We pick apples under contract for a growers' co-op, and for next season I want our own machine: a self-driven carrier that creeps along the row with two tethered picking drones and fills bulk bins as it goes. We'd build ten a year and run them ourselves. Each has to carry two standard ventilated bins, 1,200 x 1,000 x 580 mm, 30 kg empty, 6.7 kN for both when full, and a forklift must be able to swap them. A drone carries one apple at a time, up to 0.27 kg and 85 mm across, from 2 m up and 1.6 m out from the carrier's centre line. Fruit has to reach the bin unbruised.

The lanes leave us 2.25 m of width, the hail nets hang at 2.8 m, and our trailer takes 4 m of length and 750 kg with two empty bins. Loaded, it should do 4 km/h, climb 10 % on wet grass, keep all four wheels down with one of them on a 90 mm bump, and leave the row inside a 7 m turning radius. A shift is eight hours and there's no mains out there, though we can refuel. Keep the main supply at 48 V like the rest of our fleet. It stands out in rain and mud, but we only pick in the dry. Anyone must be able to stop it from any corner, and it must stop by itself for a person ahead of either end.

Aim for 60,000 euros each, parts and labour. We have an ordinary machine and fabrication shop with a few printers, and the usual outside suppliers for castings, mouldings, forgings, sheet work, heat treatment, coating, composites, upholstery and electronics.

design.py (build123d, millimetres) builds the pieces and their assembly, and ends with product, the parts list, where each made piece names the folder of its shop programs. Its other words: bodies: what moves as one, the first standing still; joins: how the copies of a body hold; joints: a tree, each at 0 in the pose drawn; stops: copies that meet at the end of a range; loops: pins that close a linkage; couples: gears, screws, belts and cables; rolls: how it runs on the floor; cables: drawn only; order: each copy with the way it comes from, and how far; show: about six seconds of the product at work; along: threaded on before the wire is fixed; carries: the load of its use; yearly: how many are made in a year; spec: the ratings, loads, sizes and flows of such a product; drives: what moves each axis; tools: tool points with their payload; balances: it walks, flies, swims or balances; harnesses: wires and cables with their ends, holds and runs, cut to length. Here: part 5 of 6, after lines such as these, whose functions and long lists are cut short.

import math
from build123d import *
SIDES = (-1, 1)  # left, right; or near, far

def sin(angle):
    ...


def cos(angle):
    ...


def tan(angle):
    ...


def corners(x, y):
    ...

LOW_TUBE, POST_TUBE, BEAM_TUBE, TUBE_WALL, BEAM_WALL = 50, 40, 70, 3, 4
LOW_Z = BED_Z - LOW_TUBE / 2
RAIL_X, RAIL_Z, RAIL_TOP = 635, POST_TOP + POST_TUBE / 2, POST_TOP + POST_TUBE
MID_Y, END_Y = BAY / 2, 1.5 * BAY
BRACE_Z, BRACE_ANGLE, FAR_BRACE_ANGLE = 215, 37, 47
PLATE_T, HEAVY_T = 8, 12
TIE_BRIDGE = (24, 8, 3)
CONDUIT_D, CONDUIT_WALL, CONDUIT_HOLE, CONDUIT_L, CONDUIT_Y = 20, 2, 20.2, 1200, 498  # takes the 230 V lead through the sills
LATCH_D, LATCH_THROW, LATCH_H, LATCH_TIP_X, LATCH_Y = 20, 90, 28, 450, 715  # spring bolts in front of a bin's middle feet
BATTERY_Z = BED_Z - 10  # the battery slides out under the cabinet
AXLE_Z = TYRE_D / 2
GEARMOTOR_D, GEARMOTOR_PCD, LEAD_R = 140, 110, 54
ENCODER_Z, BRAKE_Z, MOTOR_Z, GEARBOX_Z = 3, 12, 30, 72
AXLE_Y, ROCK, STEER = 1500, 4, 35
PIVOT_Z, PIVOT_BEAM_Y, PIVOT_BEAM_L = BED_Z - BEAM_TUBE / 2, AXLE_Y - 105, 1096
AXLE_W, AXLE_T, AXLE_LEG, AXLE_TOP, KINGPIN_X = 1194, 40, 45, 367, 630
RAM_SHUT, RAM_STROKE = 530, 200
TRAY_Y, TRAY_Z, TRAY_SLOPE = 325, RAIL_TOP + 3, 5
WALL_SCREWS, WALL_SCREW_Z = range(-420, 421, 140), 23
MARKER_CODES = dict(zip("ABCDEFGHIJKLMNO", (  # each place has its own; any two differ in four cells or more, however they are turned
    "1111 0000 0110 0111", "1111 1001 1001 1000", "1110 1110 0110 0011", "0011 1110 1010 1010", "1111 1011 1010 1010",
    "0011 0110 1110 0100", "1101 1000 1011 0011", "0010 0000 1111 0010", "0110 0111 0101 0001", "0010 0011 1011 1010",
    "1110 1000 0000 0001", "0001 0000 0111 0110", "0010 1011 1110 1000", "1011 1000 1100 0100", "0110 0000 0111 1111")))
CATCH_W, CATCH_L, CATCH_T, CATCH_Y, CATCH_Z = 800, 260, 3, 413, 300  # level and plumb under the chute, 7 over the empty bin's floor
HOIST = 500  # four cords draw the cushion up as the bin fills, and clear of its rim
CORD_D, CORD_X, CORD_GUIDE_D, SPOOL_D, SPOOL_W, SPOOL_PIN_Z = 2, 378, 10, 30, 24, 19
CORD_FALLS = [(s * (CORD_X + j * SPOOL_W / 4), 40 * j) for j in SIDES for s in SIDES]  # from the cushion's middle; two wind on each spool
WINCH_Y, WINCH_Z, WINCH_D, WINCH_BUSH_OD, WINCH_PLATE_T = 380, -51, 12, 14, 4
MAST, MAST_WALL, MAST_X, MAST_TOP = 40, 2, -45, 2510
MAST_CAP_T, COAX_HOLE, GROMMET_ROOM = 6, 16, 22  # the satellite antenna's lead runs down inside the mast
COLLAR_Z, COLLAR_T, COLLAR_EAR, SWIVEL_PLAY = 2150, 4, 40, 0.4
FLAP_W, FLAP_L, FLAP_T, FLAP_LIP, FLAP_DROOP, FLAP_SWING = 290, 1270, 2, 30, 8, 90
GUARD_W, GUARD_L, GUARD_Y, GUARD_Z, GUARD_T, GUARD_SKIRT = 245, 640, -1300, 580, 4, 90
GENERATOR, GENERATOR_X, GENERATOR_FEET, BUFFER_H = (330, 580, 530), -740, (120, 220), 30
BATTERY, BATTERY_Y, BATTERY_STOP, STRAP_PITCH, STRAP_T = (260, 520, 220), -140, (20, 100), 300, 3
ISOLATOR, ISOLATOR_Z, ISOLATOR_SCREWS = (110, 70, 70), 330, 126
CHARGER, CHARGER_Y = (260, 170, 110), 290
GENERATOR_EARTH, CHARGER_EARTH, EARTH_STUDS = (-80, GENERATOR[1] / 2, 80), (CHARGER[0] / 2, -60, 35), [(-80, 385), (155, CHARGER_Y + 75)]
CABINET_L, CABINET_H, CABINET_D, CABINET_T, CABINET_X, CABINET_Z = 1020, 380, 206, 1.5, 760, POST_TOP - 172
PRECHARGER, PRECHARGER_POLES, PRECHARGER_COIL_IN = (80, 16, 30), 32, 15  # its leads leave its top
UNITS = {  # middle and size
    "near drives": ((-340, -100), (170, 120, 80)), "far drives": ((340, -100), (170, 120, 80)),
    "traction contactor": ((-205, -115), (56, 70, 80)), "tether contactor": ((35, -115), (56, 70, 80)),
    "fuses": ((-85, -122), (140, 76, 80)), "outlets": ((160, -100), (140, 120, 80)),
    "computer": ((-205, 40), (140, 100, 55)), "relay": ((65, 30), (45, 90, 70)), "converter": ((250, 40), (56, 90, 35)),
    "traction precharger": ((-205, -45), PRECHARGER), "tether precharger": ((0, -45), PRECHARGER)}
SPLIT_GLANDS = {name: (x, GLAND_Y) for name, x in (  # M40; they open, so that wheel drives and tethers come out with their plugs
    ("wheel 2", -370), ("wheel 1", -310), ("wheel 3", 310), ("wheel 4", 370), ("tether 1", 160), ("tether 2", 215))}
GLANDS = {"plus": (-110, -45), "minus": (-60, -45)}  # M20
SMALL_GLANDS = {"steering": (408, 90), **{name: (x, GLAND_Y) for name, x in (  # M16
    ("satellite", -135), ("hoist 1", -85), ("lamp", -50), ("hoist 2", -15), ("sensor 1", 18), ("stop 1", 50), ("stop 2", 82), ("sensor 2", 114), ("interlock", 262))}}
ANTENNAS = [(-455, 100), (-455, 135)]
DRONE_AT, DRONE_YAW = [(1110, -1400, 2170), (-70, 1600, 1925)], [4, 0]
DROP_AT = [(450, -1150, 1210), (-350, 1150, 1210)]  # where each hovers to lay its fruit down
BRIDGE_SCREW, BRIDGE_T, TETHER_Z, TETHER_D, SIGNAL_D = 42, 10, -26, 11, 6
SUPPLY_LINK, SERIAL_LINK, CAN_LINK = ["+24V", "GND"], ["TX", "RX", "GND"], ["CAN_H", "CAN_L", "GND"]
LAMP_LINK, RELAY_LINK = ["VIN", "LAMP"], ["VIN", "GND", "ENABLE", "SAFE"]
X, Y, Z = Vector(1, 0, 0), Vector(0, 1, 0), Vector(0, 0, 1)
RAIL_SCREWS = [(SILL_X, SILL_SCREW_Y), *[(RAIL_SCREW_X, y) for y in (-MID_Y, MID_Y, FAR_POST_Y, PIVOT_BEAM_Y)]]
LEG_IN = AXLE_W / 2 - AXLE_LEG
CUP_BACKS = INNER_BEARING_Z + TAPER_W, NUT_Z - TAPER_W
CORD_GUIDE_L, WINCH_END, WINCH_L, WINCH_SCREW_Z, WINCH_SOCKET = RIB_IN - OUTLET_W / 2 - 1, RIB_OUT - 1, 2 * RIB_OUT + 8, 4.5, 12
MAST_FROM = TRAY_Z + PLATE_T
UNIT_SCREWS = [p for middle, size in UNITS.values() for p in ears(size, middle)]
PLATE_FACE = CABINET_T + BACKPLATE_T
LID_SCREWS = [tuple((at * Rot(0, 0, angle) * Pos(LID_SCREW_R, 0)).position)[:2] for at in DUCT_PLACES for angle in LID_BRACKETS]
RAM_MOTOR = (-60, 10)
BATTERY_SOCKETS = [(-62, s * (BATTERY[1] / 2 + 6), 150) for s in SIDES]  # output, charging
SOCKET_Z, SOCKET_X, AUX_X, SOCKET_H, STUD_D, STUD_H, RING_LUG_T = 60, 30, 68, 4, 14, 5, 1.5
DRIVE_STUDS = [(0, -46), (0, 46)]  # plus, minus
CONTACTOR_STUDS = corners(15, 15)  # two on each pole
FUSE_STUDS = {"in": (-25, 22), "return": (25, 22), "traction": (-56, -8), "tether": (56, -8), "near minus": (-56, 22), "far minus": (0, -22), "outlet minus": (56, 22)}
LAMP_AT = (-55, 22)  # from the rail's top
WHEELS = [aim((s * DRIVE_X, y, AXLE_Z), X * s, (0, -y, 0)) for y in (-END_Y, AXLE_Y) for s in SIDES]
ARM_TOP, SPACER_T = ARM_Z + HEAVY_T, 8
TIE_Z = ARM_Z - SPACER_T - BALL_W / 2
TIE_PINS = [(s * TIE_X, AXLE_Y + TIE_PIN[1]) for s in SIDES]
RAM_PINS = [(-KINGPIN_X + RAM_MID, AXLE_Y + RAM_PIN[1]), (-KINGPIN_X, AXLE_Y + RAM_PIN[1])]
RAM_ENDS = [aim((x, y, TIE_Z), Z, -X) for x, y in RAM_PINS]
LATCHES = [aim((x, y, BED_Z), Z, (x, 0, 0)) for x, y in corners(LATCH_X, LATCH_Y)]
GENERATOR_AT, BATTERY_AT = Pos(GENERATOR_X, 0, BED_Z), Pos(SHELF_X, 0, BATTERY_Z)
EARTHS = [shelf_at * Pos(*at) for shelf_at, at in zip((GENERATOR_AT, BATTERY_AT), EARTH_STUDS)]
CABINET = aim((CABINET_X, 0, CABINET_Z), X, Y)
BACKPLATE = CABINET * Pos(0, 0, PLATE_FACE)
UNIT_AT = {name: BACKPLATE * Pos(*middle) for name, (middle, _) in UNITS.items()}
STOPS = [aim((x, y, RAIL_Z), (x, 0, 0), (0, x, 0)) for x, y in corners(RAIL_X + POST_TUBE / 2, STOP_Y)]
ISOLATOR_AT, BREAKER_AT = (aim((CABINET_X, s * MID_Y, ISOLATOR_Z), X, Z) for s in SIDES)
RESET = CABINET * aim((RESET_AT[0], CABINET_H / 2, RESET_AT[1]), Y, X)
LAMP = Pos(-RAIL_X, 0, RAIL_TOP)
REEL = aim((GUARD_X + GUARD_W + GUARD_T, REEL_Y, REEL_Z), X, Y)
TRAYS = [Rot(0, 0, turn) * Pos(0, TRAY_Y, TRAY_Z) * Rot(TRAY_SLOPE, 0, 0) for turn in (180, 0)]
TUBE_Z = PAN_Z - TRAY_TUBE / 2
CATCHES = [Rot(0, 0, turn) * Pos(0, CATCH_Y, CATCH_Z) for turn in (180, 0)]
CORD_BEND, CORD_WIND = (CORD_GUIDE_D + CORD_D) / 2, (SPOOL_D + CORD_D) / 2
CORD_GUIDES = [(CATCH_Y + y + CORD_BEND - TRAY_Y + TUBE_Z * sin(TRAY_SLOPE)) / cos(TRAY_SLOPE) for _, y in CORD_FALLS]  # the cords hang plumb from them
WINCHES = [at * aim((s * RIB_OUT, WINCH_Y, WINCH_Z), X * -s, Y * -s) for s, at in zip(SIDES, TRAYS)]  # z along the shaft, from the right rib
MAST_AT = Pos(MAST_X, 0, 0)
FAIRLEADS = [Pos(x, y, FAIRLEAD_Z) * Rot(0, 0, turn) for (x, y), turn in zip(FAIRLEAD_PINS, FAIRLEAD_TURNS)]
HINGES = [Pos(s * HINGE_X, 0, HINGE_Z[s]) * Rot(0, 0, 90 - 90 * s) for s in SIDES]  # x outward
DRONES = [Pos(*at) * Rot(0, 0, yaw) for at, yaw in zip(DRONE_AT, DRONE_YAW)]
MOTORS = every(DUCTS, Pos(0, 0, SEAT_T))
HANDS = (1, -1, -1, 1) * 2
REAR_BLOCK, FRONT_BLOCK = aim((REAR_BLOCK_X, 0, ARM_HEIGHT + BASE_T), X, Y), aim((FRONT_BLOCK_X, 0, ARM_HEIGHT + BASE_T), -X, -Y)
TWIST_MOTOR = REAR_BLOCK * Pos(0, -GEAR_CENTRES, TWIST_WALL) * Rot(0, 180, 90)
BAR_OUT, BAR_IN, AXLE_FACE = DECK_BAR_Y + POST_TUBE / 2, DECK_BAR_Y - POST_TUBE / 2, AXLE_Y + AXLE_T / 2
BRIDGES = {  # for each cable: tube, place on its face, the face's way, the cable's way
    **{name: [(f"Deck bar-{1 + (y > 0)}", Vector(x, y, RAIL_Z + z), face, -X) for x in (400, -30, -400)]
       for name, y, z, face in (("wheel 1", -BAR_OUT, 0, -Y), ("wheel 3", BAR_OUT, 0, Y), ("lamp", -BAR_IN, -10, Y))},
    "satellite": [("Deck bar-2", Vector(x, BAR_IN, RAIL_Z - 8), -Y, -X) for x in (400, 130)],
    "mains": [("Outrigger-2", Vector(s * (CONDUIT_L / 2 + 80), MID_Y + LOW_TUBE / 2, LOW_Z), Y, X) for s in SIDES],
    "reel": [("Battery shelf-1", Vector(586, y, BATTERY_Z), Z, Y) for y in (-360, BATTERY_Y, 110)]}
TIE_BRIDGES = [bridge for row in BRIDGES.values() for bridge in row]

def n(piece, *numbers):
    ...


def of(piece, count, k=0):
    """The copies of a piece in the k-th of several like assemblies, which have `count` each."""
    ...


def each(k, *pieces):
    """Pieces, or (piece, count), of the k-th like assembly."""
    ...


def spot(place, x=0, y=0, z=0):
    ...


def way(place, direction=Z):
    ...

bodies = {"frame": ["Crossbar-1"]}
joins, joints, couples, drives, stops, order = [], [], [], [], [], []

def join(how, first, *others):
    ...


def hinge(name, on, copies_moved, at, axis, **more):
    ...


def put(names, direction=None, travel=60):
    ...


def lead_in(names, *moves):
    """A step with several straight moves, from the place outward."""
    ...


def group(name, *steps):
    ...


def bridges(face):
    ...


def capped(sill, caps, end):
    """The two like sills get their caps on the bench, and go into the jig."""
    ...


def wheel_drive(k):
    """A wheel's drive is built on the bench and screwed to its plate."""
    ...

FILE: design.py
# Frame: MIG welded in a jig, then powder coated. Every screw in a tapped hole is set with medium thread locker.
for k in (1, 2):
    posts, rail, far_sill, nose_sill = n("Upright", k, k + 2, k + 4, k + 6), f"Top rail-{k}", f"Far sill-{k}", f"Nose sill-{k}"
    join("weld", "Crossbar-1", f"Sill-{k}", posts[0], f"Lashing lug-{k}")
    join("weld", "Outrigger-1", *n("Sill", k, k + 2), posts[1])
    far_cap, nose_cap, end_cap = of("Tube cap", 3, k - 1)
    join("weld", far_cap, far_sill, "Outrigger-2")  # a sill's cap is welded in and dressed flush before the sill goes into the jig
    join("weld", nose_cap, nose_sill, "Pivot beam-1")
    join("weld", "Outrigger-2", f"Sill-{k + 2}", far_sill, posts[2])
    join("weld", "End bar-1", far_sill, nose_sill, posts[3], end_cap)
    join("weld", "Pivot beam-1", nose_sill, f"Beam cap-{k}")
    join("weld", f"Pad stub-{k}", "Pivot beam-1", f"Pad plate-{k}")
    join("weld", f"Sill-{k}", f"Latch bracket-{k}")
    join("weld", far_sill, f"Latch bracket-{k + 2}", "Conduit-1")
    join("weld", f"Outrigger-{k}", f"Cabinet post-{k}", "Generator shelf-1", "Battery shelf-1")
    join("weld", f"Near drive plate-{k}", posts[0], "Crossbar-1")  # unbroken 3 mm seam round heel and tongue, laid in back steps; the upright's foot seam is dressed flush under it
    join("weld", posts[1], f"Brace-{k}")
    join("weld", posts[2], f"Far brace-{k}")
    join("weld", rail, *posts, f"Brace-{k}", f"Far brace-{k}", *of("Top bar", 2), *of("Deck bar", 2),
         *n("Tray tab", 3 - k, 5 - k, 4 + k, 6 + k), *of(("Low flap post", "High flap post")[k - 1], 2))
    join("weld", f"Cabinet post-{k}", f"High flap post-{k}", *n("Post sleeve", k, k + 2))  # the sleeves' seams are dressed flush
    join("weld", f"Bin rail-{k}", *each(k - 1, "Bin chock", ("Guide lead-in", 2)))
    join("weld", "Mast pad-1", f"Deck bar-{k}")  # flush with their tops, and welded from below
    join("press", rail, *n("Rail plug", k, k + 2))
    join("press", "Conduit-1", f"Conduit bush-{k}")
    join("rests", f"Bin-{k}", *of("Bin rail", 2))
for k, (tube, *_) in enumerate(TIE_BRIDGES):
    join("weld", tube, f"Tie bridge-{k + 1}")
join("weld", "Wheel guard-1", "Near drive plate-2", "Brace-2")
join("weld", "Pivot beam-1", "Pivot sleeve-1", "Pin keeper-3")
join("weld", "Generator shelf-1", "Earth stud-1")
join("weld", "Battery shelf-1", "Earth stud-2", *of("Battery stop", 2))
for k, bar in enumerate(of("Outrigger", 2)):
    join("press", bar, *of("Crossbar plug", 2, k))
order += [
    put("Crossbar-1"), put("Lashing lug-1", -X, 120), put("Lashing lug-2", X, 120), put(n("Sill", 1, 2), Z), put("Outrigger-1", Z), put(n("Sill", 3, 4), Z),
    put("Outrigger-2", Z), *capped("Far sill", (1, 4), -Y), put("Conduit-1", X, CONDUIT_L), put("End bar-1", Z), *capped("Nose sill", (2, 5), Y), put("Pivot beam-1", Y),
    *[step for k in (0, 1) for step in (group(f"pad seat {k + 1}", put(each(k, "Pad stub")), put(each(k, "Pad plate"), Y)), put(f"@pad seat {k + 1}", Y))],
    put("Pivot sleeve-1", Y, 100), put(["Beam cap-1", "Tube cap-3", *n("Latch bracket", 1, 3)], -X), put(["Beam cap-2", "Tube cap-6", *n("Latch bracket", 2, 4)], X),
    put(["Generator shelf-1", "Battery shelf-1"], Z), put(of("Battery stop", 2) + of("Earth stud", 2), Z), put(of("Upright", 8) + of("Cabinet post", 2), Z),
    *[put(each(k, "Near drive plate", "Brace", "Far brace"), X * s) for k, s in enumerate(SIDES)], put(of("Top rail", 2), Z), put(of("Top bar", 2) + of("Deck bar", 2), Z),
    *[put(bridges(face), face, 30) for face in (-Y, Y, Z)], put("Mast pad-1", Z),
    put(of("Tray tab", 8) + of("Low flap post", 2) + of("High flap post", 2), Z, 100), put("Wheel guard-1", X, 300), put(of("Post sleeve", 4), X), put("Pin keeper-3", -Y),
    put([*n("Crossbar plug", 1, 3), "Conduit bush-1"], -X), put([*n("Crossbar plug", 2, 4), "Conduit bush-2"], X),
    put(n("Rail plug", 1, 2), -Y), put(n("Rail plug", 3, 4), Y)]

# Rocking axle and steering; beam and linkage stay under the far bin's way at full rock
EYE_FIXING = ("Eye spacer", "Eye screw", "Eye nut")
hinge("axle", "frame", ["Axle beam-1", "Ram bracket-1", "Pivot boss-1", "Grease nipple-3", "Steering actuator ball-1", *each(2, *EYE_FIXING), *each(
    0, ("Rock stop", 2), ("Kingpin lug", 4), ("Pivot bush", 2), ("Thrust bearing washer", 2), ("Kingpin shim", 2), ("Pin keeper", 2), ("Kingpin", 2), ("Kingpin washer", 2), ("Kingpin nut", 2))],
    (0, AXLE_Y, PIVOT_Z), Y, range=[-ROCK, ROCK], holds_by="load")  # it follows the ground
stops += [{"joint": "axle", "at": s * ROCK, "between": [f"Rock stop-{k + 1}", "Pivot beam-1"]} for k, s in enumerate(SIDES)]
join("weld", "Axle beam-1", "Pivot boss-1", "Ram bracket-1", *of("Rock stop", 2), *of("Kingpin lug", 4))  # the lugs on a ground spacer
join("press", "Pivot boss-1", *of("Pivot bush", 2))
order += [
    put(of("Pad shim", 2), Y), put(of("Rubbing pad", 2), Y), put(of("Pad screw", 4), Y),
    group("axle", put("Axle beam-1"), put("Pivot boss-1", Y, 100), put(of("Rock stop", 2), Z, 160), put(n("Kingpin lug", 1, 2), -X), put(n("Kingpin lug", 3, 4), X),
          put(of("Pin keeper", 2), Z), put("Ram bracket-1", Y), lead_in("Pivot bush-1", Y * 28, Z * -80), put("Pivot bush-2", -Y), put("Grease nipple-3", Z)),
    put("@axle", Y, 200), put("Pivot pin-1", -Y, 215), lead_in("Pivot washer-1", Y * 38, X * -80), lead_in("Pivot nut-1", Y * 30, X * -80)]
WHEEL_FIXED = ("Drum", ("Drum screw", 4), "Grommet", "Spindle", ("Spindle screw", 4), "Wheel gearbox", "Wheel motor stator", "Wheel brake", "Wheel encoder",
               ("Gearbox screw", 4), ("Hub bearing inner ring", 2), "Spindle nut")
STEERS = ["left steering", "right steering"]
for k, (s, name) in enumerate(zip(SIDES, STEERS)):
    plate, (sleeve, post, arm, *ribs) = f"Drive plate-{k + 1}", each(k, "Kingpin boss", "Steering post", "Steering arm", ("Knuckle rib", 2))
    lower, upper = of("Kingpin bush", 2, k)
    hinge(name, "axle", [sleeve, plate, post, arm, *ribs, lower, upper, *each(k, "Thrust bearing race", "Upper dust ring", "Lower dust ring", "Grease nipple", "Rod end ball", *EYE_FIXING),
                         *each(k + 2, *WHEEL_FIXED)],
          (s * KINGPIN_X, AXLE_Y, AXLE_Z), Z, **({"range": [-STEER, STEER]} if s < 0 else {}))
    join("weld", f"Kingpin lug-{2 * k + 2}", f"Pin keeper-{k + 1}")
    join("weld", plate, sleeve, post, *ribs)
    join("weld", post, arm, *ribs)
    join("weld", sleeve, *ribs)
    join("press", sleeve, lower, upper)
    order += [
        group(name, put(sleeve), put(ribs, Y), put(post, Y), put(plate, X * s), put(arm, -Z), put(lower, -Z), put(upper, Z), *wheel_drive(k + 2),
              put(each(k, "Thrust bearing race", "Thrust bearing washer"), Z), put(each(k, "Upper dust ring"), Z), put(each(k, "Lower dust ring"), -Z, 30),
              put(each(k, "Kingpin shim"), -Z, 30), put(each(k, "Grease nipple"), -Y)),
        put("@" + name, X * s, 200), put(each(k, "Kingpin"), Z, 200), put(each(k, "Kingpin washer"), -Z), put(each(k, "Kingpin nut"), -Z)]
hinge("tie rod", STEERS[0], ["Tie rod-1", *of("Rod end", 2), *of("Tie rod nut", 2)], (*TIE_PINS[0], TIE_Z), Z)
bodies[STEERS[0]] += ["Steering actuator ball-2", *each(3, *EYE_FIXING)]
hinge("ram", "axle", ["Steering actuator-1"], (*RAM_PINS[0], TIE_Z), Z)
hinge("ram rod", "ram", ["Steering actuator rod-1"], (*RAM_PINS[0], TIE_Z), -X, type="slide", range=[-RAM_STROKE / 2, RAM_STROKE / 2])
loops = [{"between": ["tie rod", STEERS[1]], "at": [*TIE_PINS[1], TIE_Z], "axis": Z}, {"between": ["ram rod", STEERS[0]], "at": [*RAM_PINS[1], TIE_Z], "axis": Z}]
drives.append({"joint": STEERS[0], "by": ["Steering actuator-1", "Steering actuator rod-1"], "rated": 500, "peak": 600, "speed": 16, "brake": True})
order += [
    group("tie rod", put("Tie rod-1"), *[step for k, s in enumerate(SIDES) for step in (
        group(f"rod end {k + 1}", put(each(k, "Rod end", "Rod end ball")), put(each(k, "Tie rod nut"), X * -s)), put(f"@rod end {k + 1}", X * s))]),
    put(of("Eye spacer", 4), -Z, 40), put("@tie rod", -Z), put(["Steering actuator-1", "Steering actuator rod-1", *of("Steering actuator ball", 2)], Y, 100),
    put(of("Eye screw", 4), -Z), put(of("Eye nut", 4), Z)]

# Wheel drives
WHEEL_NAMES = [f"{end} {side} wheel" for end in ("near", "far") for side in ("left", "right")]
for k, (at, name) in enumerate(zip(WHEELS, WHEEL_NAMES)):
    carrier, cups = "frame" if k < 2 else STEERS[k - 2], of("Hub bearing outer ring", 2, k)
    hinge(name, carrier, [*cups, *each(k, "Hub", "Hub seal", "Wheel gearbox shaft", "Drive cap", ("Drive cap screw", 2), "Rim", "Tyre", ("Wheel bolt", 4), "Hub cap")], spot(at, z=CUP_BACKS[0]), X)
    hinge(name + " motor", carrier, each(k, "Wheel motor rotor"), spot(at, z=MOTOR_Z), X)
    couples.append({"follows": name + " motor", "drive": name, "ratio": 60, "between": each(k, "Wheel motor rotor", "Wheel gearbox shaft"), "unit": True})
    drives.append({"joint": name, "by": each(k, "Wheel motor stator", "Wheel motor rotor"), "rated": 175, "peak": 350, "speed": 288, "brake": True})
    join("press", f"Hub-{k + 1}", *cups, f"Hub seal-{k + 1}")
    join("snap", *each(k, "Drive cap", "Hub cap"))
    order += [*(wheel_drive(k) if k < 2 else []), put(each(k, "Rim", "Tyre"), way(at), 300), put(each(k, ("Wheel bolt", 4), "Hub cap"), way(at))]

# Supply, cabinet and fittings
join("weld", "Cabinet shell-1", "Cabinet rim-1", *of("Cabinet end", 2), *of("Cabinet lug", 4))
join("weld", "Cabinet rim-1", *of("Cabinet end", 2))
join("weld", "Cabinet cover-1", *of("Cover lug", 4))
for k in (0, 1):
    join("glue", *each(k, "Battery strap", "Strap pad"))
join("glue", "Cabinet cover-1", "Cover gasket-1")
order += [
    *[step for k in (0, 1) for step in (group(f"bin rail {k + 1}", put(each(k, "Bin rail")), put(each(k, "Bin chock", ("Guide lead-in", 2)), Z)), put(f"@bin rail {k + 1}", Z))],
    put(of("Bin guide", 2), Z), put(of("Rail screw", 2 * len(RAIL_SCREWS) + 4), Z),
    group("generator", put("Generator-1"), put(of("Generator mount", 4), -Z)), lead_in("@generator", Z * 30, X * -400), put(of("Mount nut", 4), -Z),
    group("cabinet", put("Cabinet shell-1"), put("Cabinet end-1", -Y), put("Cabinet end-2", Y), put("Cabinet rim-1", X),
          put(n("Cabinet lug", 1, 2), -Z), put(n("Cabinet lug", 3, 4), Z), put("Backplate-1", X, 230),
          put(of("Gland", len(GLANDS)) + of("Small gland", len(SMALL_GLANDS)), -X), put([*of("Antenna", 2), "Reset button-1"], Z), put([*of("Antenna nut", 2), "Reset button nut-1"], -Z),
          put([*of("Drive controller", 2), *of("Contactor", 2), *each(0, "Fuse block", "Tether outlets", "Computer", "Safety relay", "Logic converter", ("Precharger", 2), ("Standoff", 4))], X, 230),
          put("Carrier board-1", X, 230), put(of("Unit screw", len(UNIT_SCREWS)) + of("Carrier board screw", 4), X, 230)),
    put("@cabinet", X, 250), put(of("Cabinet washer", 4), X, 230), put(of("Cabinet bolt", 4), X, 270),
    *[lead_in(n("Cabinet nut", k + 1, k + 3), X * -20, Y * (120 * s), X * 300) for k, s in enumerate(SIDES)],
    group("battery", put("Battery-1"), *[step for k in (0, 1) for step in (
        group(f"strap {k + 1}", put(each(k, "Battery strap")), put(each(k, "Strap pad"), -Z, 240)), put(f"@strap {k + 1}", Z, 240))]),
    put("@battery", X, 400), put(of("Strap bolt", 4), Z), put(of("Strap nut", 4), -Z),
    put(of("Battery retainer", 2), X, 250), put(of("Retainer bolt", 4), Z), put(of("Retainer nut", 4), -Z), lead_in("Charger-1", Z * 15, X * 350), put(of("Charger screw", 2), Z),
    put(["Isolator-1", "Isolator handle-1"], X), put("Charge breaker-1", X), put(of("Isolator screw", 4), X), put(["Cable reel-1", "Reel grip-1"], X), put(of("Reel bolt", 2), -X),
    *[put(names, way(at)) for k, at in enumerate(STOPS) for names in (each(k, "Stop box", "Stop button"), of("Stop box screw", 2, k))],
    put("Obstacle sensor-1", -Y), put(n("Sensor screw", 1, 2), -Y), put("Obstacle sensor-2", Y), put(n("Sensor screw", 3, 4), Y), put("Work lamp-1", Z), put(of("Lamp screw", 2), Z)]

# Bins. They go in and out on forks, with a stop button pressed, the cushion up and the latches drawn. The tray keeps the truck's mast off, so it takes two bites:
# the tips lift the bin's outer end and draw it 300 along the rails, and then 1070 tines reach 240 past its middle.
# A latch is drawn by hand and turned into its notch, and its own spring shoots it again.
order += [lead_in(f"Bin-{k + 1}", Z * 30, Y * (s * 1800)) for k, s in enumerate(SIDES)]
LATCH_NAMES = [f"{end} {side} latch" for end in ("near", "far") for side in ("left", "right")]
for k, (at, name) in enumerate(zip(LATCHES, LATCH_NAMES)):
    bolt, case = each(k, "Bin latch bolt", "Bin latch")
    hinge(name, "frame", [bolt], spot(at, z=LATCH_H), way(at, X), type="slide", range=[0, LATCH_THROW], holds_by=[bolt, case])
    stops += [{"joint": name, "at": end, "between": [bolt, case]} for end in (0, LATCH_THROW)]
    order += [put([case, bolt], way(at, X), 300), put(of("Latch screw", 4, k), Z, 40)]

# Deck and mast
join("weld", "Mast-1", "Mast foot-1", "Mast collar-1", "Mast cap-1")
order += [
    put("Deck-1", Z, 200), put(of("Deck screw", 4), Z), put("Deck grommet-1", Z, 20),
    group("mast", put("Mast foot-1"), put("Mast-1", Z), put("Mast collar-1", Z, 300), put("Mast cap-1", Z), put("Satellite antenna-1", Z), put(n("Fairlead washer", 1, 3), Z),
          put(of("Fairlead", 2), Z), put(n("Fairlead washer", 2, 4), Z), put(of("Fairlead bolt", 2), Z), put(of("Fairlead nut", 2), -Z)),
    put("@mast", Z, 200), put(of("Mast bolt", 4), Z)]

# Trays
CODES, LARGE_CODES = [f"Marker {letter}-1" for letter in MARKER_CODES], ["Large marker-1", "Far large marker-1"]
HOIST_TURN = math.degrees(HOIST / CORD_WIND)
cords = []
for k, film in enumerate(CODES):
    join("glue", f"Marker backing-{k + 1}", film)
join("glue", "Small backing-1", "Small marker-1")

for k, (at, name) in enumerate(zip(TRAYS, ("near tray", "far tray"))):
    up, out, back = way(at), way(at, Y), way(at, -Y)
    pan, mat, wall, liner, chute, left, right, large = each(k, "Tray pan", "Tray mat", "End wall", "Wall liner", "Chute", "Left marker panel", "Right marker panel", "Large backing")
    bars, ribs, strips = of("Tray bar", 2, k), of("Tray rib", 6, k), of("Strip", 2, k)
    bars[1:1] = of("Tray arm", 2, k)
    backings, sleeves = of("Marker backing", 7, k), of("Tray sleeve", 4, k)
    on_mat = [backings[6], large, *each(k, "Left wedge", "Right wedge"), ("Small backing-1", "Marker backing-15")[k]]
    pad, catch, cushion, shaft = each(k, "Drop pad", "Catch plate", "Catch cushion", "Winch shaft")
    guides, plates, spools, motor = of("Cord guide", 4, k), of("Winch plate", 2, k), of("Cord spool", 2, k), each(k, "Winch motor", "Winch motor shaft")
    rim_pads = (["End edging-1", *of("Side edging", 2), "Corner knob-1"], ["End trim-1", *of("Side trim", 2)])[k]
    wall_strips = (of("Wall strip", 2), [])[k]
    for i, rib in enumerate(ribs):
        join("weld", rib, *bars[i // 2:i // 2 + 2])
    for i, sleeve in enumerate(sleeves):
        join("weld", sleeve, bars[1 + i // 2])
    join("glue", pan, mat, pad, *rim_pads)
    join("glue", wall, liner, *wall_strips)
    join("glue", mat, *on_mat, *strips)
    join("glue", left, *backings[:3])
    join("glue", right, *backings[3:6])
    join("glue", large, LARGE_CODES[k])
    join("glue", chute, mat)
    join("glue", catch, cushion)

    # The computer counts the fruit and keeps the cushion on top of the heap. The bin is full at 400 of hoist, where the way under the chute is still 105;
    # the last 100 lift the cushion over the rim for a change of bins.
    hoist, mouth = name.replace("tray", "hoist"), name.replace("tray", "chute")
    for i, plate in enumerate(plates[::-SIDES[k]]):
        join("weld", ribs[i], *guides[i::2], plate)
    join("press", shaft, *of("Spool pin", 2, k))
    join("press", plates[1], f"Winch bush-{k + 1}")
    falls = [at * Pos(x, y, TUBE_Z) * Rot(-TRAY_SLOPE, 0, 0) for (x, _), y in zip(CORD_FALLS, CORD_GUIDES)]
    hinge(hoist, "frame", [shaft, motor[1], *spools, *each(k, ("Spool pin", 2), "Winch set screw")], spot(WINCHES[k]), way(at, -X), range=[0, HOIST_TURN])
    hinge(mouth, "frame", [catch, cushion], spot(falls[0], y=-CORD_BEND), -Z, type="cord", range=[-HOIST, 0])
    couples.append({"follows": mouth, "drive": hoist, "ratio": -HOIST / HOIST_TURN, "drum": spools[k]})
    drives.append({"joint": hoist, "by": motor, "rated": 1, "peak": 2, "speed": 60, "brake": True})  # the worm locks itself
    cords += [{"d": CORD_D, "finish": "black fabric", "through": [
        ["frame", spot(at, x, WINCH_Y, WINCH_Z + CORD_WIND), back], *[["frame", spot(at, x, CORD_GUIDES[-1], TUBE_Z + CORD_BEND), back]] * (y < 0),
        ["frame", spot(fall, z=CORD_BEND), way(fall, -Y)], ["frame", spot(fall, y=-CORD_BEND), [0, 0, -1]],
        [mouth, spot(CATCHES[k], x, y, CATCH_T), [0, 0, -1]]]} for (x, y), fall in zip(CORD_FALLS, falls)]
    order += [
        group(name, put(bars[0]), *[step for i in range(3) for step in (put(ribs[2 * i:2 * i + 2], up), put(bars[i + 1], up))], put(sleeves, back),
              put(guides + plates, way(at, -Z)), put(motor, X), put(each(k, ("Winch motor screw", 4), "Winch bush"), -X), put(spools, way(at, -Z)), put(shaft, -X, WINCH_L + 20),
              put(each(k, ("Spool pin", 2), "Winch set screw"), way(WINCHES[k], X)),
              put(pan, up), put(of("Pan screw", 8, k), up), put(wall, back), put(of("Wall screw", len(WALL_SCREWS), k), back),
              group(name + " mat", put(mat), put(chute, up)), put(f"@{name} mat", up, 300), put([liner, pad], up, 200),
              put([left, right], up, 100), put(of("Panel screw", 8, k), up), put(backings[:6] + on_mat, up),
              put([*CODES[7 * k:7 * k + 7], LARGE_CODES[k], ("Small marker-1", CODES[14])[k]], up), put(strips + wall_strips, up, 200), put(rim_pads, up)),
        group(mouth, put(catch), put(cushion, Z)), lead_in("@" + mouth, Z * 100, Y * (200 * SIDES[k]), Z * 600),
        put("@" + name, up, 600), put(of("Tray bolt", 4, k), back), put(of("Tray nut", 4, k), out, 30)]

# Flaps: each is set by hand and clamped by its stay knobs
for k, (s, at, name) in enumerate(zip(SIDES, HINGES, ("left flap", "right flap"))):
    ribs, knobs, bolts, nuts = (of(piece, 2, k) for piece in ("Flap rib", "Stay knob", "Flap bolt", "Flap nut"))
    hinge(name, "frame", [f"Flap-{k + 1}", *ribs], spot(at), Y * -s, range=[0, FLAP_SWING], holds_by=[knobs[0], ribs[0]])
    stops += [{"joint": name, "at": end, "between": [ribs[0], knobs[0]]} for end in (0, FLAP_SWING)]
    join("weld", f"Flap-{k + 1}", *ribs)
    order += [group(name, put(f"Flap-{k + 1}"), put(ribs, -Z)), put("@" + name, Z, 200), put(of("Flap washer", 4, k), X * s, 40)]
    for i, end in enumerate(SIDES):
        order += [lead_in([bolts[i], knobs[i]], way(at, Y * (40 * end)), Z * -70, X * (350 * s)), put(nuts[i], way(at, Y * -end), 30)]

# Drones. Each flies freely in all six directions within its tether, moved and held by its rotors' thrust, with no guide and no stop.
# The joints give that as a swing round the mast, which its fairlead follows, a straight flight between tree and tray, and its yaw
DRONE_NAMES = ["near drone", "far drone"]
FLIGHTS = [Vector(*a) - Vector(*b) for a, b in zip(DRONE_AT, DROP_AT)]
for k, (at, name, flight, swing) in enumerate(zip(DRONES, DRONE_NAMES, FLIGHTS, ([-110, 30], [-70, 70]))):
    up, down, front, rear = way(at), way(at, -Z), way(at, X), way(at, -X)
    plate, bumper, lid, tube, hub, net = each(k, "Drone plate", "Bumper", "Drone lid", "Arm tube", "Guard hub", "Guard net")
    outer, inner = (each(k, f"Arm bearing {race} ring", f"Front bearing {race} ring") for race in ("outer", "inner"))
    ribs, feet = of("Guard rib", 8, k), of("Guard foot", 8, k)
    hinge(name + " swing", "frame", each(k, "Fairlead", "Fairlead cap", ("Grip screw", 4), ("Grip nut", 4)), spot(FAIRLEADS[k]), Z,
          range=swing, holds_by="load")  # the tether turns it; the range is the flight planner's
    hinge(name, name + " swing", [plate, bumper, lid, hub, net, *outer, *ribs, *feet, *each(
        k, ("Duct", 4), ("Duct screw", 16), ("Rotor motor stator", 4), ("Rotor motor screw", 16), "Rear bearing block", "Front bearing block", "Vacuum manifold", ("Block screw", 6),
        "Arm seal", "Twist motor", ("Twist motor screw", 2), "Vacuum pump", "Vent valve", ("Pump screw", 4), ("Leg", 4), "Tether bridge", ("Leg screw", 6), ("Camera damper", 2),
        ("Camera", 2), ("Camera screw", 4), "Rotor controller", ("Controller screw", 2), "Drone converter", "Vision processor", ("Converter screw", 2), "Reserve battery",
        "Reserve strap", "Board carrier", "Flight board", ("Flight board screw", 4), ("Duct inlet", 4), ("Lid screw", len(LID_SCREWS)), "Marker camera", ("Marker camera screw", 2),
        ("Inner spar", 4), ("Outer spar", 4), "Tether gland", "Tether gland nut")],
        spot(at), flight.normalized(), type="turn-slide", about=[0, 0, 1], range={"slide": [-round(flight.length), 200], "turn": [-180, 180]},
        holds_by="load")  # free flight on rotor thrust
    hinge(name + " twist", name, [tube, *inner, *each(k, "Arm journal", "Arm collar", "Arm nose", "Nose insert", "Cup fitting", "Suction cup", "Arm gear", "Arm set screw")], spot(at * REAR_BLOCK), front)
    hinge(name + " twist motor", name, each(k, "Twist motor shaft", "Motor gear", "Gear set screw"), spot(at * TWIST_MOTOR), front)
    couples.append({"follows": name + " twist motor", "drive": name + " twist", "ratio": -1, "between": each(k, "Motor gear", "Arm gear")})
    drives.append({"joint": name + " twist", "by": each(k, "Twist motor", "Twist motor shaft"), "rated": 0.5, "peak": 0.9, "speed": 600})
    join("glue", plate, bumper, f"Board carrier-{k + 1}")
    spars = each(k, ("Inner spar", 4), ("Outer spar", 4))
    for web, ducts in zip(spars, 2 * [(2, 4), (3, 4), (1, 3), (1, 2)]):
        join("glue", web, plate, *[f"Duct-{4 * k + i}" for i in ducts])  # epoxy, with a fillet along each side of its foot
    join("glue", plate, f"Reserve battery-{k + 1}")  # a self-adhesive hook-and-loop patch
    join("tie", *each(k, "Reserve strap", "Reserve battery"))  # drawn tight through two holes of the plate and closed by hook and loop
    join("glue", lid, hub, *feet, *of("Duct inlet", 4, k))
    join("glue", hub, net, *ribs)  # the net is also laced to each rib
    for rib, foot in zip(ribs, feet):
        join("glue", rib, foot)
    join("glue", tube, *each(k, "Arm journal", "Arm collar", "Arm nose"))
    join("glue", *each(k, "Arm nose", "Nose insert"))
    join("glue", outer[0], f"Rear bearing block-{k + 1}")
    join("glue", outer[1], f"Front bearing block-{k + 1}")
    join("press", *each(k, "Vacuum manifold", "Arm seal"))
    fans = []
    for i in range(4 * k, 4 * k + 4):
        rotor, propeller = f"{name} rotor {i % 4 + 1}", f"Propeller {'CCW' if HANDS[i] > 0 else 'CW'}-{HANDS[:i + 1].count(HANDS[i])}"
        hinge(rotor, name, [propeller, *each(i, "Rotor motor bell", "Propeller nut")], spot(MOTORS[i]), up)
        drives.append({"joint": rotor, "by": each(i, "Rotor motor stator", "Rotor motor bell"), "rated": 0.15, "peak": 0.27, "speed": 114000})
        fans += [group(rotor, put(each(i, "Duct")), put(each(i, "Rotor motor stator", "Rotor motor bell"), up, 80), put(of("Rotor motor screw", 4, i), down),
                       put(propeller, up), put(each(i, "Propeller nut"), up)), put("@" + rotor, up, 100), put(of("Duct screw", 4, i), down)]
    order += [
        group(name, put(plate), put(each(k, "Rotor controller", "Marker camera"), down), put(each(k, ("Controller screw", 2), ("Marker camera screw", 2)), up),
              put(each(k, ("Leg", 4), "Tether bridge"), down),
              put(of("Leg screw", 6, k), up), put(each(k, "Vision processor", "Reserve battery", "Board carrier", "Vacuum pump", "Vent valve"), up),
              put(each(k, "Drone converter", ("Camera damper", 2)), down), put(each(k, ("Converter screw", 2), ("Pump screw", 4), ("Camera", 2)), down),
              put(each(k, ("Camera screw", 4), "Flight board"), up), put(of("Flight board screw", 4, k), up),
              group(name + " twist drive", put(each(k, "Rear bearing block")), put([outer[0], inner[0]], rear), put(each(k, "Twist motor", "Twist motor shaft"), front),
                    put(of("Twist motor screw", 2, k), rear), put(each(k, "Motor gear"), rear), put(each(k, "Gear set screw"), up)),
              put(f"@{name} twist drive", up), put(each(k, "Front bearing block"), up), put([outer[1], inner[1]], front),
              group(name + " manifold", put(each(k, "Vacuum manifold")), put(each(k, "Arm seal"), front)), put(f"@{name} manifold", up), put(of("Block screw", 6, k), down),
              {**put(each(k, "Reserve strap")), "in_place": "threaded"}, put(spars, up, 100), put(bumper, up, 100), *fans, put(each(k, "Arm gear"), up),
              group(name + " arm", put(tube), put(each(k, "Arm collar"), rear, 450), put(each(k, "Arm journal"), rear), put(each(k, "Arm nose"), front),
                    put(each(k, "Nose insert"), front), put(each(k, "Cup fitting", "Suction cup"), front)),
              put(f"@{name} arm", front, 550), put(each(k, "Arm set screw"), up),
              group(name + " lid", put(lid), put(feet, up), put(each(k, ("Duct inlet", 4), "Guard hub"), up), put(ribs, up)),
              put(f"@{name} lid", up), put(of("Lid screw", len(LID_SCREWS), k), up), put(net, up),
              put(each(k, "Tether gland"), way(at, Y), 20), put(each(k, "Tether gland nut"), way(at, -Y), 20)),
        put("@" + name, Z, 700)]
for k, at in enumerate(FAIRLEADS):
    order += [put(each(k, "Fairlead cap"), way(at, Y), 30), put(of("Grip screw", 4, k), way(at, Y), 30), put(of("Grip nut", 4, k), way(at, -Y), 12)]
order += [
    put(of("Split gland", len(SPLIT_GLANDS)), -X), *[put(n("Grommet", k + 1, k + 3), X * -s, 20) for k, s in enumerate(SIDES)],
    group("cover", put("Cabinet cover-1"), put(n("Cover lug", 1, 2), -Z), put(n("Cover lug", 3, 4), Z), put("Cover gasket-1", -X)), put("@cover", X), put(of("Cover screw", 4), X)]


def flying(step, moves):
    spin = {f"{name} rotor {i + 1}": 1440 * step * HANDS[i] for name in DRONE_NAMES for i in range(4)}
    return {"move": {**spin, **moves}, "seconds": 1.2}


# 230 V   generator, or in the shed the cable reel, each behind a 30 mA residual-current device, 15.3 A on 2.5 mm2, to the charger; generator and charger are each bonded to an earth stud
# 48 V    charger, 64 A on 16 mm2 that bears 100 A, through the lockable 80 A breaker to the battery; both leads behind the battery's 150 A fuse are 35 mm2, which bears 163 A.
#         Battery through the lockable isolator to the fuse block (112 A with both drones laden, 136 A with both outlets at their limit, 147 A on a climb);
#         from there a 100 A fuse and the traction contactor to both drive controllers (50 A without end, 85 A on a climb, on 16 mm2),
#         a 100 A fuse and the tether contactor to the outlets (58 A laden, 82 A at their limit, on 16 mm2), and a 7.5 A fuse to the logic converter.
#         Each contactor's coil is fed through a precharger, which first fills the load's capacitors from a 3 A fuse; without the safety relay's 24 V both are open
# 96 V    each outlet, isolated and watched for leaks, to its tether: 12 A empty, 14 A laden, 20 A without end, 27 A for seconds
# 24 V    logic converter, 6 A: computer, and carrier board with lamp, chute hoists, safety relay and obstacle sensors
# 24 V    on each drone from its converter: 44 A empty (35 N), 52 A with 0.27 kg at the cup (38 N; 20 A in each front rotor), 74 A without end (48 N), 101 A for seconds (61 N);
#         or, for a landing, from its reserve battery (44 A; it gives 126 A):
#         rotor controller, and behind 1.5 A fuses at their sources the processor and the flight board, which makes 12 V, 2 A, and 3.3 V
# Each wheel motor with its brake and encoder: one channel of the near or far drive controller, by its wheel cable.
# Steering actuator with its position sensor: the far controller's auxiliary outlet, by the steering cable.
# Four stop buttons, two in series at each end, both obstacle sensors and the radio stop: the safety relay. It drops the traction contactor at once, so that the brakes close;
# a button or the radio also drops the tether contactor. The drones then land on their reserves, which a hardware timer in each converter cuts after 15 s, whatever the software does.
# The charger's interlock contact, by its cable, is the relay's fifth input: no traction while the reel is on mains. Only the reset button arms the relay again.
# Reserve battery: the converter charges it, and balances its cells and reads its thermistor by the balance lead. A landing takes 185 mAh, which are back in 12 minutes.
# The processor reads cells and temperature over PMBus and allows no flight under 80 %. The flight board measures the bus, and on the changeover line lets the fruit go and lands.
# Rotor motors: the rotor controller, by their own leads. Twist motor with its encoder, pump, and valve with its pressure sensor: J2 to J4 of the flight board.
# Cameras: the vision processor. Lamp, and hoist motors with their encoders: J2 to J4 of the carrier board.

FREE = {  # free lengths between a harness's ends and holds
    "Traction feed": [80], "Near drives plus": [115], "Far drives plus": [170, 151, 151, 142], "Near drives minus": [200], "Far drives minus": [164, 96, 218],
    "Tether feed": [80], "Outlets plus": [93], "Outlets minus": [190], "Logic feed": [110, 255], "Board supply": [150, 130], "Computer supply": [112, 141, 108],
    "Computer link": [55], "Network": [375], "Relay link": [49], "Traction coil": [42], "Tether coil": [60], "Near CAN": [300], "Far CAN": [395], "Mobile radio lead": [285],
    "Traction enable": [255], "Tether enable": [60], "Traction precharge feed": [60], "Tether precharge feed": [47], "Traction precharge": [90], "Tether precharge": [85],
    "Radio stop lead": [200, 241, 315], "Reset lead": [165, 141, 275], "Mains": [505, 1362, 190], "Reel lead": [560, 415, 228, 258, 250], "Generator earth": [135],
    "Charger earth": [125], "Charging": [205], "Breaker lead": [275], "Interlock cable": [770, 112, 170], "Battery lead": [260], "Battery plus": [725], "Battery minus": [790],
    "Wheel cable 1": [605, 431, 371, 435, 321, 401, 485, 101, 280], "Wheel cable 2": [608, 401, 485, 101, 280], "Wheel cable 3": [605, 431, 371, 435, 321, 461, 820],
    "Wheel cable 4": [608, 461, 820], "Steering cable": [622, 461, 725, 136, 130, 201, 250, 210], "Lamp cable": [570, 431, 371, 345], "Satellite lead": [670, 271, 1890],
    "Near sensor cable": [785, 401, 401, 245, 281, 255], "Near hoist cable": [515, 261, 240], "Near stop cable": [680, 311, 301, 301, 340],
    "Near stop link": [365, 301, 301, 301, 365], "Far sensor cable": [650, 401, 401, 245, 281, 255], "Far hoist cable": [620, 261, 250],
    "Far stop cable": [545, 311, 301, 301, 340], "Far stop link": [365, 301, 301, 301, 365], "Near tether": [2040, 307, 2620, 44], "rotors plus": [54], "rotors minus": [54],
    "rotor leads": [48, 115], "rotor link": [65], "reserve lead": [180, 120], "balance lead": [175, 120], "processor supply": [60], "processor link": [30], "side camera lead": [55],
    "front camera lead": [122, 148], "marker camera lead": [140, 176], "twist lead": [80], "pump lead": [102, 149], "valve lead": [100, 140], "suction hose": [59],
    "vent hose": [45], "Far tether": [2010, 307, 2680, 44]}
COLOURS = ["red", "black", "white", "orange", "violet", "grey", "pink", "yellow", "turquoise"]  # brown, blue and green are kept for mains
GROUND = Location()
harnesses = []


def plug(place, on, by, at, out, row=None, **more):
    return {"on": on, "by": by, "at": spot(place, *at), "out": way(place, Vector(out).normalized()), **({"row": way(place, row)} if row else {}), **more}


def tie(on, at, along, place=GROUND):
    return {"tie": on, "at": spot(place, *at), "along": way(place, along)}


def clamped(by, at, along, place):
    return {"by": by, "at": spot(place, *at), "along": way(place, along)}


def taped(on, at, along, place):
    return {"by": "tape", "on": on, "at": spot(place, *at), "along": way(place, Vector(along).normalized())}


def led(place, *points):
    return [spot(place, *point) for point in points]


def wires(nets, size, *amps, colours=COLOURS):
    return {"wires": [[net, f"a.{k + 1}", f"b.{k + 1}", f"{size} {colours[k]}", (*amps, *[0.02] * len(nets))[k]] for k, net in enumerate(nets)]}


def cable(kind, d, *cores, colours=COLOURS):
    """Cores are (nets, size, amps)."""
    listed = [(net, size, amps) for nets, size, amps in cores for net in nets]
    pins = [[net, str(k + 1), str(k + 1), f"{colours[k]} {size} mm2", amps] for k, (net, size, amps) in enumerate(listed)]
    return {"cables": [{"kind": kind, "d": d, "from": "a", "to": "b", **({"cores": pins} if pins else {})}]}


def lay(name, after, content, first, *route, kind=None, **run):
    """One harness from end to end; between them come holds, and points that the fitter leads it through."""
    holds = [step for step in route[:-1] if isinstance(step, dict)]
    lengths = iter([*FREE.get(kind or name, []), *[0] * 12])
    via = ["a", next(lengths)]
    for step in route[:-1]:
        via += [f"h{holds.index(step) + 1}", next(lengths)] if step in holds else [list(step)]
    harnesses.append({"name": name, "after": after, "ends": {"a": first, "b": route[-1]}, "holds": {f"h{k + 1}": hold for k, hold in enumerate(holds)},
                      "runs": [{"via": [*via, "b"], **run}], **content})


UNIT_COPY = dict(zip(UNITS, [*of("Drive controller", 2), *of("Contactor", 2), *each(0, "Fuse block", "Tether outlets", "Computer", "Safety relay", "Logic converter", ("Precharger", 2))]))


def port(name, by, out, u, v, **more):
    """A socket on the face of a cabinet unit that looks the given way."""
    long, wide, high = UNITS[name][1]
    at = (u, v, high) if out.Z else (u, out.Y * wide / 2, v) if out.Y else (out.X * long / 2, u, v)
    return plug(UNIT_AT[name], UNIT_COPY[name], by, at, out, Y if out.X else X, **more)


def round_port(name, by, x, **more):
    return plug(UNIT_AT[name], UNIT_COPY[name], by, (x, UNITS[name][1][1] / 2 + SOCKET_H, SOCKET_Z), Y, **more)


def stud(name, at, out, size="M6", under=0):
    """A ring lug, on the stud's face or on another lug."""
    return plug(UNIT_AT[name], UNIT_COPY[name], "ring " + size, (*at, UNITS[name][1][2] + STUD_H + under), out, Z)


def header(number, board="Carrier board-1", **more):
    return {"board": board, "ref": f"J{number}", "keyed": "numbered sleeve", **more}


def gland(name):
    """Out of the cabinet."""
    return led(CABINET, *[(*{**SPLIT_GLANDS, **GLANDS, **SMALL_GLANDS}[name], z) for z in (PLATE_FACE + 4, -10, -28)])


def inside(name, content, first, *route, **run):
    lay(name, "Carrier board screw-1", content, first, *[step if isinstance(step, dict) else spot(BACKPLATE, *step) for step in route], **run)


def power(net, size, amps):
    return wires([net], f"{size} mm2 silicone", amps, colours=["black" if net == "0V" else "red"])


def on_floor(z, *places):
    return [taped("Cabinet shell-1", (x, CABINET_T + 3.8 - CABINET_H / 2, z), X, BACKPLATE) for x in places]


def on_roof(z, *places):
    return [taped("Cabinet shell-1", (x, CABINET_H / 2 - CABINET_T - 1.8, z), X * (places[-1] - places[0]), BACKPLATE) for x in places]


def on_plate(x, y, z, along):
    return taped("Backplate-1", (x, y, z), along, BACKPLATE)


# In the cabinet
inside("Traction feed", power("TRACTION", 16, 50), stud("fuses", FUSE_STUDS["traction"], -Y), (-165, -166, 89), stud("traction contactor", CONTACTOR_STUDS[1], -Y))
inside("Near drives plus", power("DRIVES", 16, 25), stud("traction contactor", CONTACTOR_STUDS[2], -X), stud("near drives", DRIVE_STUDS[0], X))
inside("Far drives plus", power("DRIVES", 16, 25), stud("traction contactor", CONTACTOR_STUDS[0], -Y), (-200, -172, 112), *on_floor(140, -90, 60, 210), stud("far drives", DRIVE_STUDS[0], -X))
inside("Near drives minus", power("0V", 16, 25), stud("fuses", FUSE_STUDS["near minus"], Y - X), (-210, -56, 89), stud("near drives", DRIVE_STUDS[1], X))
inside("Far drives minus", power("0V", 16, 25), stud("fuses", FUSE_STUDS["far minus"], X), (-35, -150, 106), *on_floor(120, 75, 170), (240, -140, 108),
       stud("far drives", DRIVE_STUDS[1], -X - Y * 0.6))
inside("Tether feed", power("TETHERS", 16, 82), stud("fuses", FUSE_STUDS["tether"], -Y), (-5, -166, 88), stud("tether contactor", CONTACTOR_STUDS[0], -Y))
inside("Outlets plus", power("OUTLETS", 16, 82), stud("tether contactor", CONTACTOR_STUDS[1], X), stud("outlets", DRIVE_STUDS[0], -X))
inside("Outlets minus", power("0V", 16, 82), stud("fuses", FUSE_STUDS["outlet minus"], X + Y), (40, -56, 88), stud("outlets", DRIVE_STUDS[1], -X))
inside("Logic feed", wires(["LOGIC", "0V"], "1 mm2", 3.5, 3.5), port("fuses", "pluggable 5.08 2", Y, 0, 16), (-80, -35, 8), on_plate(-20, -16, 2.7, X), (60, -30, 12),
       (150, -18, 10), port("converter", "pluggable 5.08 2", -X, -25, 18), cover="twisted")
inside("Board supply", wires(SUPPLY_LINK, "0.75 mm2", 2.3, 2.3), port("converter", "pluggable 3.81 2", -X, 10, 18), (150, 80, 6), on_plate(80, 96, 2.5, -X), (25, 85, 30),
       (9, 58, 46), header(1), cover="twisted")
inside("Computer supply", wires(SUPPLY_LINK, "0.75 mm2", 2.5, 2.5), port("converter", "pluggable 3.81 2", -X, 32, 18), on_plate(110, 108, 2.5, -X), on_plate(-30, 108, 2.5, -X),
       port("computer", "pluggable 3.81 2", X, 42, 30), cover="twisted")
inside("Computer link", wires(SERIAL_LINK, "AWG24"), header(7), (-102, 50, 40), port("computer", "JST XH 3", X, 10, 44), cover="twisted")
inside("Network", cable("Cat6", 5.5), port("computer", "RJ45", Z, 50, -36), (-125, 0, 140), (-20, -25, 165), (85, -55, 150), port("outlets", "RJ45", Z, -55, 12))
inside("Relay link", wires(RELAY_LINK, "AWG22", 1.1, 1.1), header(8), (11, 19, 44), port("relay", "pluggable 3.81 4", -X, -11, 50), cover="sleeve")
inside("Traction enable", wires(["TRACTION_ON", "GND"], "AWG20", 0.17, 0.17), port("relay", "pluggable 3.81 2", -X, -35, 58, keyed="coding pins"), (-20, -18, 62), (-160, -28, 62),
       port("traction precharger", "lead", Z, PRECHARGER_COIL_IN, 0, pitch=3), cover="twisted")
inside("Tether enable", wires(["TETHER_ON", "GND"], "AWG20", 0.17, 0.17), port("relay", "pluggable 3.81 2", -Y, -12, 55, keyed="coding pins"),
       port("tether precharger", "lead", Z, PRECHARGER_COIL_IN, 0, pitch=3), cover="twisted")
for s, name, load, pole, under in zip(SIDES, ("traction", "tether"), ("DRIVES", "OUTLETS"), CONTACTOR_STUDS[2:], (RING_LUG_T, 0)):
    contactor, precharger = name + " contactor", name + " precharger"
    inside(name.title() + " coil", wires([name.upper() + "_COIL", "GND"], "AWG20", 0.15, 0.15), port(precharger, "lead", Z, 0, 0, pitch=3),
           port(contactor, "Micro-Fit 2", Y, 0, 55), cover="twisted")
    inside(name.title() + " precharge feed", power(name.upper() + "_PRECHARGE", 0.75, 2.5), port("fuses", "spade 6.3", Y, s * 58, 60), port(precharger, "lead", Z, -s * PRECHARGER_POLES, 0))
    inside(name.title() + " precharge", power(load, 0.75, 2.5), port(precharger, "lead", Z, s * PRECHARGER_POLES, 0), stud(contactor, pole, Y, under=under))
inside("Near CAN", wires(CAN_LINK, "AWG24"), header(5), (-100, -12, 38), (-150, -22, 26), (-310, -16, 22), port("near drives", "JST XH 3", Y, 0, 22), cover="twisted")
inside("Far CAN", wires(CAN_LINK, "AWG24"), header(6), (8, -14, 38), (50, -25, 28), (310, -16, 22), port("far drives", "JST XH 3", Y, 0, 22), cover="twisted")
aerials = [plug(CABINET, f"Antenna-{k + 1}", "lead", (x, CABINET_H / 2 - 10, z), -Y) for k, (x, z) in enumerate(ANTENNAS)]
inside("Mobile radio lead", cable("coax", 2.8), aerials[0], (-405, 100, 105), (-290, 80, 110), port("computer", "SMA", Z, -55, 38, keyed="standard and reverse polarity"))
inside("Radio stop lead", cable("coax", 2.8), aerials[1], (-425, 145, 145), *on_roof(170, -300, -60), (30, 100, 180), (55, 10, 150), port("relay", "SMA", Z, -10, -30))
inside("Reset lead", wires(["RESET_OUT", "RESET_IN"], "AWG22"), plug(RESET, "Reset button-1", "lead", (0, 0, -52), -Z, X, pitch=3), (390, 115, 160), *on_roof(170, 300, 160),
       (100, 90, 175), (78, 20, 130), port("relay", "pluggable 3.81 2", Z, 12, -26, keyed="coding pins"), cover="twisted")

# On the frame
FITTED = "Lamp screw-1"
RAIL_IN = RAIL_X - POST_TUBE / 2
THICK, THIN = TETHER_D / 2, SIGNAL_D / 2


def on_rail(side, y, z, radius, heading):
    return tie(f"Top rail-{(side + 3) // 2}", (side * (RAIL_IN - radius), y, RAIL_Z + z), Y * heading)


def over_rail(x, heading, *places):
    return [tie("Top rail-2", (RAIL_X + x, heading * y, RAIL_TOP + THIN), Y * heading) for y in places]


def on_bridges(name, radius):
    return [tie(f"Tie bridge-{TIE_BRIDGES.index(bridge) + 1}", bridge[1] + bridge[2] * (TIE_BRIDGE[1] + radius), bridge[3]) for bridge in BRIDGES[name]]


MAINS_D = 11
MAINS_CABLE = cable("3x2.5 rubber cable", MAINS_D, (["L", "N"], 2.5, 15.3), (["PE"], 2.5, 0), colours=["brown", "blue", "green-yellow"])
mouths = on_bridges("mains", MAINS_D / 2)
lay("Mains", FITTED, MAINS_CABLE,
    plug(GENERATOR_AT, "Generator-1", "C19", (0, GENERATOR[1] / 2 + 8, BUFFER_H + 300), Y, X), (GENERATOR_X, 490, 400), (-760, 495, 210), mouths[0],
    *[(s * (CONDUIT_L / 2 + 5), CONDUIT_Y, LOW_Z) for s in SIDES], mouths[1], (770, 505, 195), plug(BATTERY_AT, "Charger-1", "M23 3", (40, CHARGER_Y + CHARGER[1] / 2, 50), Y, fitted_in_place=True))
shelf_ties, bows = on_bridges("reel", MAINS_D / 2), [(580, BATTERY_Y + s * 120, BATTERY_Z + 40) for s in SIDES]  # it arches over the battery straps' toes
lay("Reel lead", FITTED, MAINS_CABLE, plug(REEL, "Cable reel-1", "lead", (60, -80, 12), -Z), (780, -1010, 440), (620, -880, 410),
    tie("Brace-2", (RAIL_IN - MAINS_D / 2, -MID_Y - POST_TUBE / 2 - 230, BRACE_Z + 230 * tan(BRACE_ANGLE)), (0, cos(BRACE_ANGLE), -sin(BRACE_ANGLE))), (592, -480, 230),
    shelf_ties[0], bows[0], shelf_ties[1], bows[1], shelf_ties[2], (560, 250, 205), plug(BATTERY_AT, "Charger-1", "lead", (-CHARGER[0] / 2, CHARGER_Y + 20, 50), -X))
for k, (name, at, post, out, axis) in enumerate((("Generator", GENERATOR_AT * Pos(0, 0, BUFFER_H), GENERATOR_EARTH, -Z, Y), ("Charger", BATTERY_AT * Pos(0, CHARGER_Y), CHARGER_EARTH, Y, X))):
    lay(name + " earth", FITTED, wires(["PE"], "6 mm2 flex", 0, colours=["green-yellow"]), plug(at, name + "-1", "ring M6", Vector(post) + axis * STUD_H, out, axis),
        plug(EARTHS[k], f"Earth stud-{k + 1}", "ring M6", (0, 0, STUD_H), -Y, Z))
lay("Charging", FITTED, wires(["CHARGE+", "CHARGE-"], "16 mm2 silicone", 64, 64), plug(BATTERY_AT, "Charger-1", "lead", (70, CHARGER_Y - 58, CHARGER[2]), Z, X, pitch=10),
    (815, 275, 310), plug(BREAKER_AT, "Charge breaker-1", "screw", (-38, ISOLATOR[1] / 2, 35), Y, Z, pitch=18))

lay("Breaker lead", FITTED, wires(["BATTERY+", "BATTERY-"], "35 mm2 silicone", 64, 64), plug(BATTERY_AT * Pos(0, BATTERY_Y), "Battery-1", "SB175", BATTERY_SOCKETS[1], Y, Z),
    plug(BREAKER_AT, "Charge breaker-1", "screw", (22, ISOLATOR[1] / 2, 35), Y, X, pitch=26))
lay("Interlock cable", FITTED, cable("2x0.34 cable", SIGNAL_D, (["UNPLUGGED_OUT", "UNPLUGGED_IN"], 0.34, 0.03)),
    port("relay", "pluggable 3.81 2", Z, 12, -11, fitted_in_place=True, keyed="coding pins"), *led(BACKPLATE, (88, 22, 125), (165, 58, 150), (250, 122, 90)), *gland("interlock"),
    (680, 275, 750), (645, 400, 610), *[tie("Upright-6", (RAIL_X, MID_Y - POST_TUBE / 2 - THIN, z), -Z) for z in (530, 420)],
    plug(BATTERY_AT, "Charger-1", "lead", (-112, CHARGER_Y + 62, CHARGER[2]), Z))
lay("Battery lead", FITTED, wires(["BATTERY+", "BATTERY-"], "35 mm2 silicone", 136, 136), plug(BATTERY_AT * Pos(0, BATTERY_Y), "Battery-1", "SB175", BATTERY_SOCKETS[0], -Y, Z),
    (700, -545, 320), (745, -570, 320), (785, -545, 320), plug(ISOLATOR_AT, "Isolator-1", "screw", (-10, ISOLATOR[1] / 2, 35), Y, X, pitch=26))
for s, name, net, pole in zip(SIDES, ("plus", "minus"), ("BATTERY", "0V"), ("in", "return")):
    across, lane = GLANDS[name][0], 35 + 15 * s
    lay("Battery " + name, FITTED, power(net, 35, 136), {**stud("fuses", FUSE_STUDS[pole], Y, "M8"), "fitted_in_place": True}, spot(BACKPLATE, across, -52, 70), *gland(name),
        (680, across, 560), (700, across - 40, 460), (CABINET_X + lane, -300, 440), (CABINET_X + lane, -420, 440),
        plug(ISOLATOR_AT, "Isolator-1", "screw", (ISOLATOR[0] / 2, 0, lane), X))

WHEEL_CABLE = cable("3x4+6x0.25 screened robot cable", TETHER_D, ("UVW", 4, 20), (["BRAKE+", "BRAKE-"], 0.25, 0.5), (["+5V", "GND", "SIN", "COS"], 0.25, 0.05))
for k, (at, (s, j)) in enumerate(zip(WHEELS, corners(1, 1))):
    start = [(560, j * 270, 823), *on_bridges(f"wheel {k + 1}", THICK), (-570, j * 150, 840), on_rail(s, j * 380, -11, THICK, j)] if s < 0 else [(640, j * 380, 795), (596, j * 450, 810)]
    if j < 0:
        drop = [(RAIL_IN * s - s * THICK, 40 - END_Y, 798), *[tie(f"Upright-{k + 1}", (s * (RAIL_IN - THICK), 12 - END_Y, z), -Z) for z in (GUARD_Z - 20, 460)], (s * 585, 45 - END_Y, 340)]
    else:
        drop = [(s * 595, 1320, 780), (s * 560, 1385, 540), (s * 565, 1430, 335)]
    lay(f"Wheel cable {k + 1}", FITTED, WHEEL_CABLE, round_port("near drives" if j < 0 else "far drives", "M23 9", s * j * SOCKET_X, amps=28, mm2=4, keyed="turned inserts"), *gland(f"wheel {k + 1}"),
        *start, *[on_rail(s, j * y, -11, THICK, j) for y in (700, 1100 if j < 0 else 1160)], *drop, *led(at, (LEAD_R, 0, -PLATE_T - 6), (LEAD_R, 0, 4)),
        plug(at, f"Wheel motor stator-{k + 1}", "lead", (LEAD_R, 0, MOTOR_Z), -Z))

lay("Steering cable", FITTED, cable("2x1+2x0.34 screened robot cable", SIGNAL_D, (["AUX", "0V"], 1, 7), (CAN_LINK[:2], 0.34, 0.05)), round_port("far drives", "M12 power 4", AUX_X, fitted_in_place=True),
    *gland("steering"), (620, 412, 753), (575, 470, 793), (598, 620, 846), *[on_rail(1, y, 0, THIN, 1) for y in (740, 1200)], (605, 1335, 815), (590, 1500, 620),
    *[tie("Axle beam-1", (LEG_IN + AXLE_LEG / 2, AXLE_FACE + THIN, z), -Z) for z in (325, 190)], (555, AXLE_FACE + 5, 140),
    *[tie("Axle beam-1", (x, AXLE_FACE + THIN, 130), -X) for x in (490, 290)], (195, 1530, 165), tie("Ram bracket-1", (75, 1585, ARM_TOP + THIN), (-0.6, 0.8, 0)), (45, 1680, 160),
    plug(RAM_ENDS[0], "Steering actuator-1", "lead", (40, *RAM_MOTOR), -X))
lay("Lamp cable", FITTED, cable("2x0.34 cable", SIGNAL_D, (LAMP_LINK, 0.34, 0.75)), header(2, fitted_in_place=True), spot(BACKPLATE, -50, 100, 85), *gland("lamp"), (600, -50, 803),
    *on_bridges("lamp", THIN), (-635, -50, 813), (-682, -50, 833), plug(LAMP, "Work lamp-1", "lead", (LAMP_AT[0], -50, LAMP_AT[1] - 16), -Z))
lay("Satellite lead", "Mast bolt-1", cable("coax", 5), port("computer", "SMA", Z, 30, 30, keyed="standard and reverse polarity", fitted_in_place=True), spot(BACKPLATE, -155, 102, 120),
    *gland("satellite"), (640, -110, 778), (540, 10, 815), *on_bridges("satellite", 2.5), (10, 20, 835), *[(MAST_X, 0, z) for z in (RAIL_TOP - 8, MAST_FROM + 10, COLLAR_Z)],
    plug(MAST_AT, "Satellite antenna-1", "lead", (0, 0, MAST_TOP + MAST_CAP_T - 10), -Z))
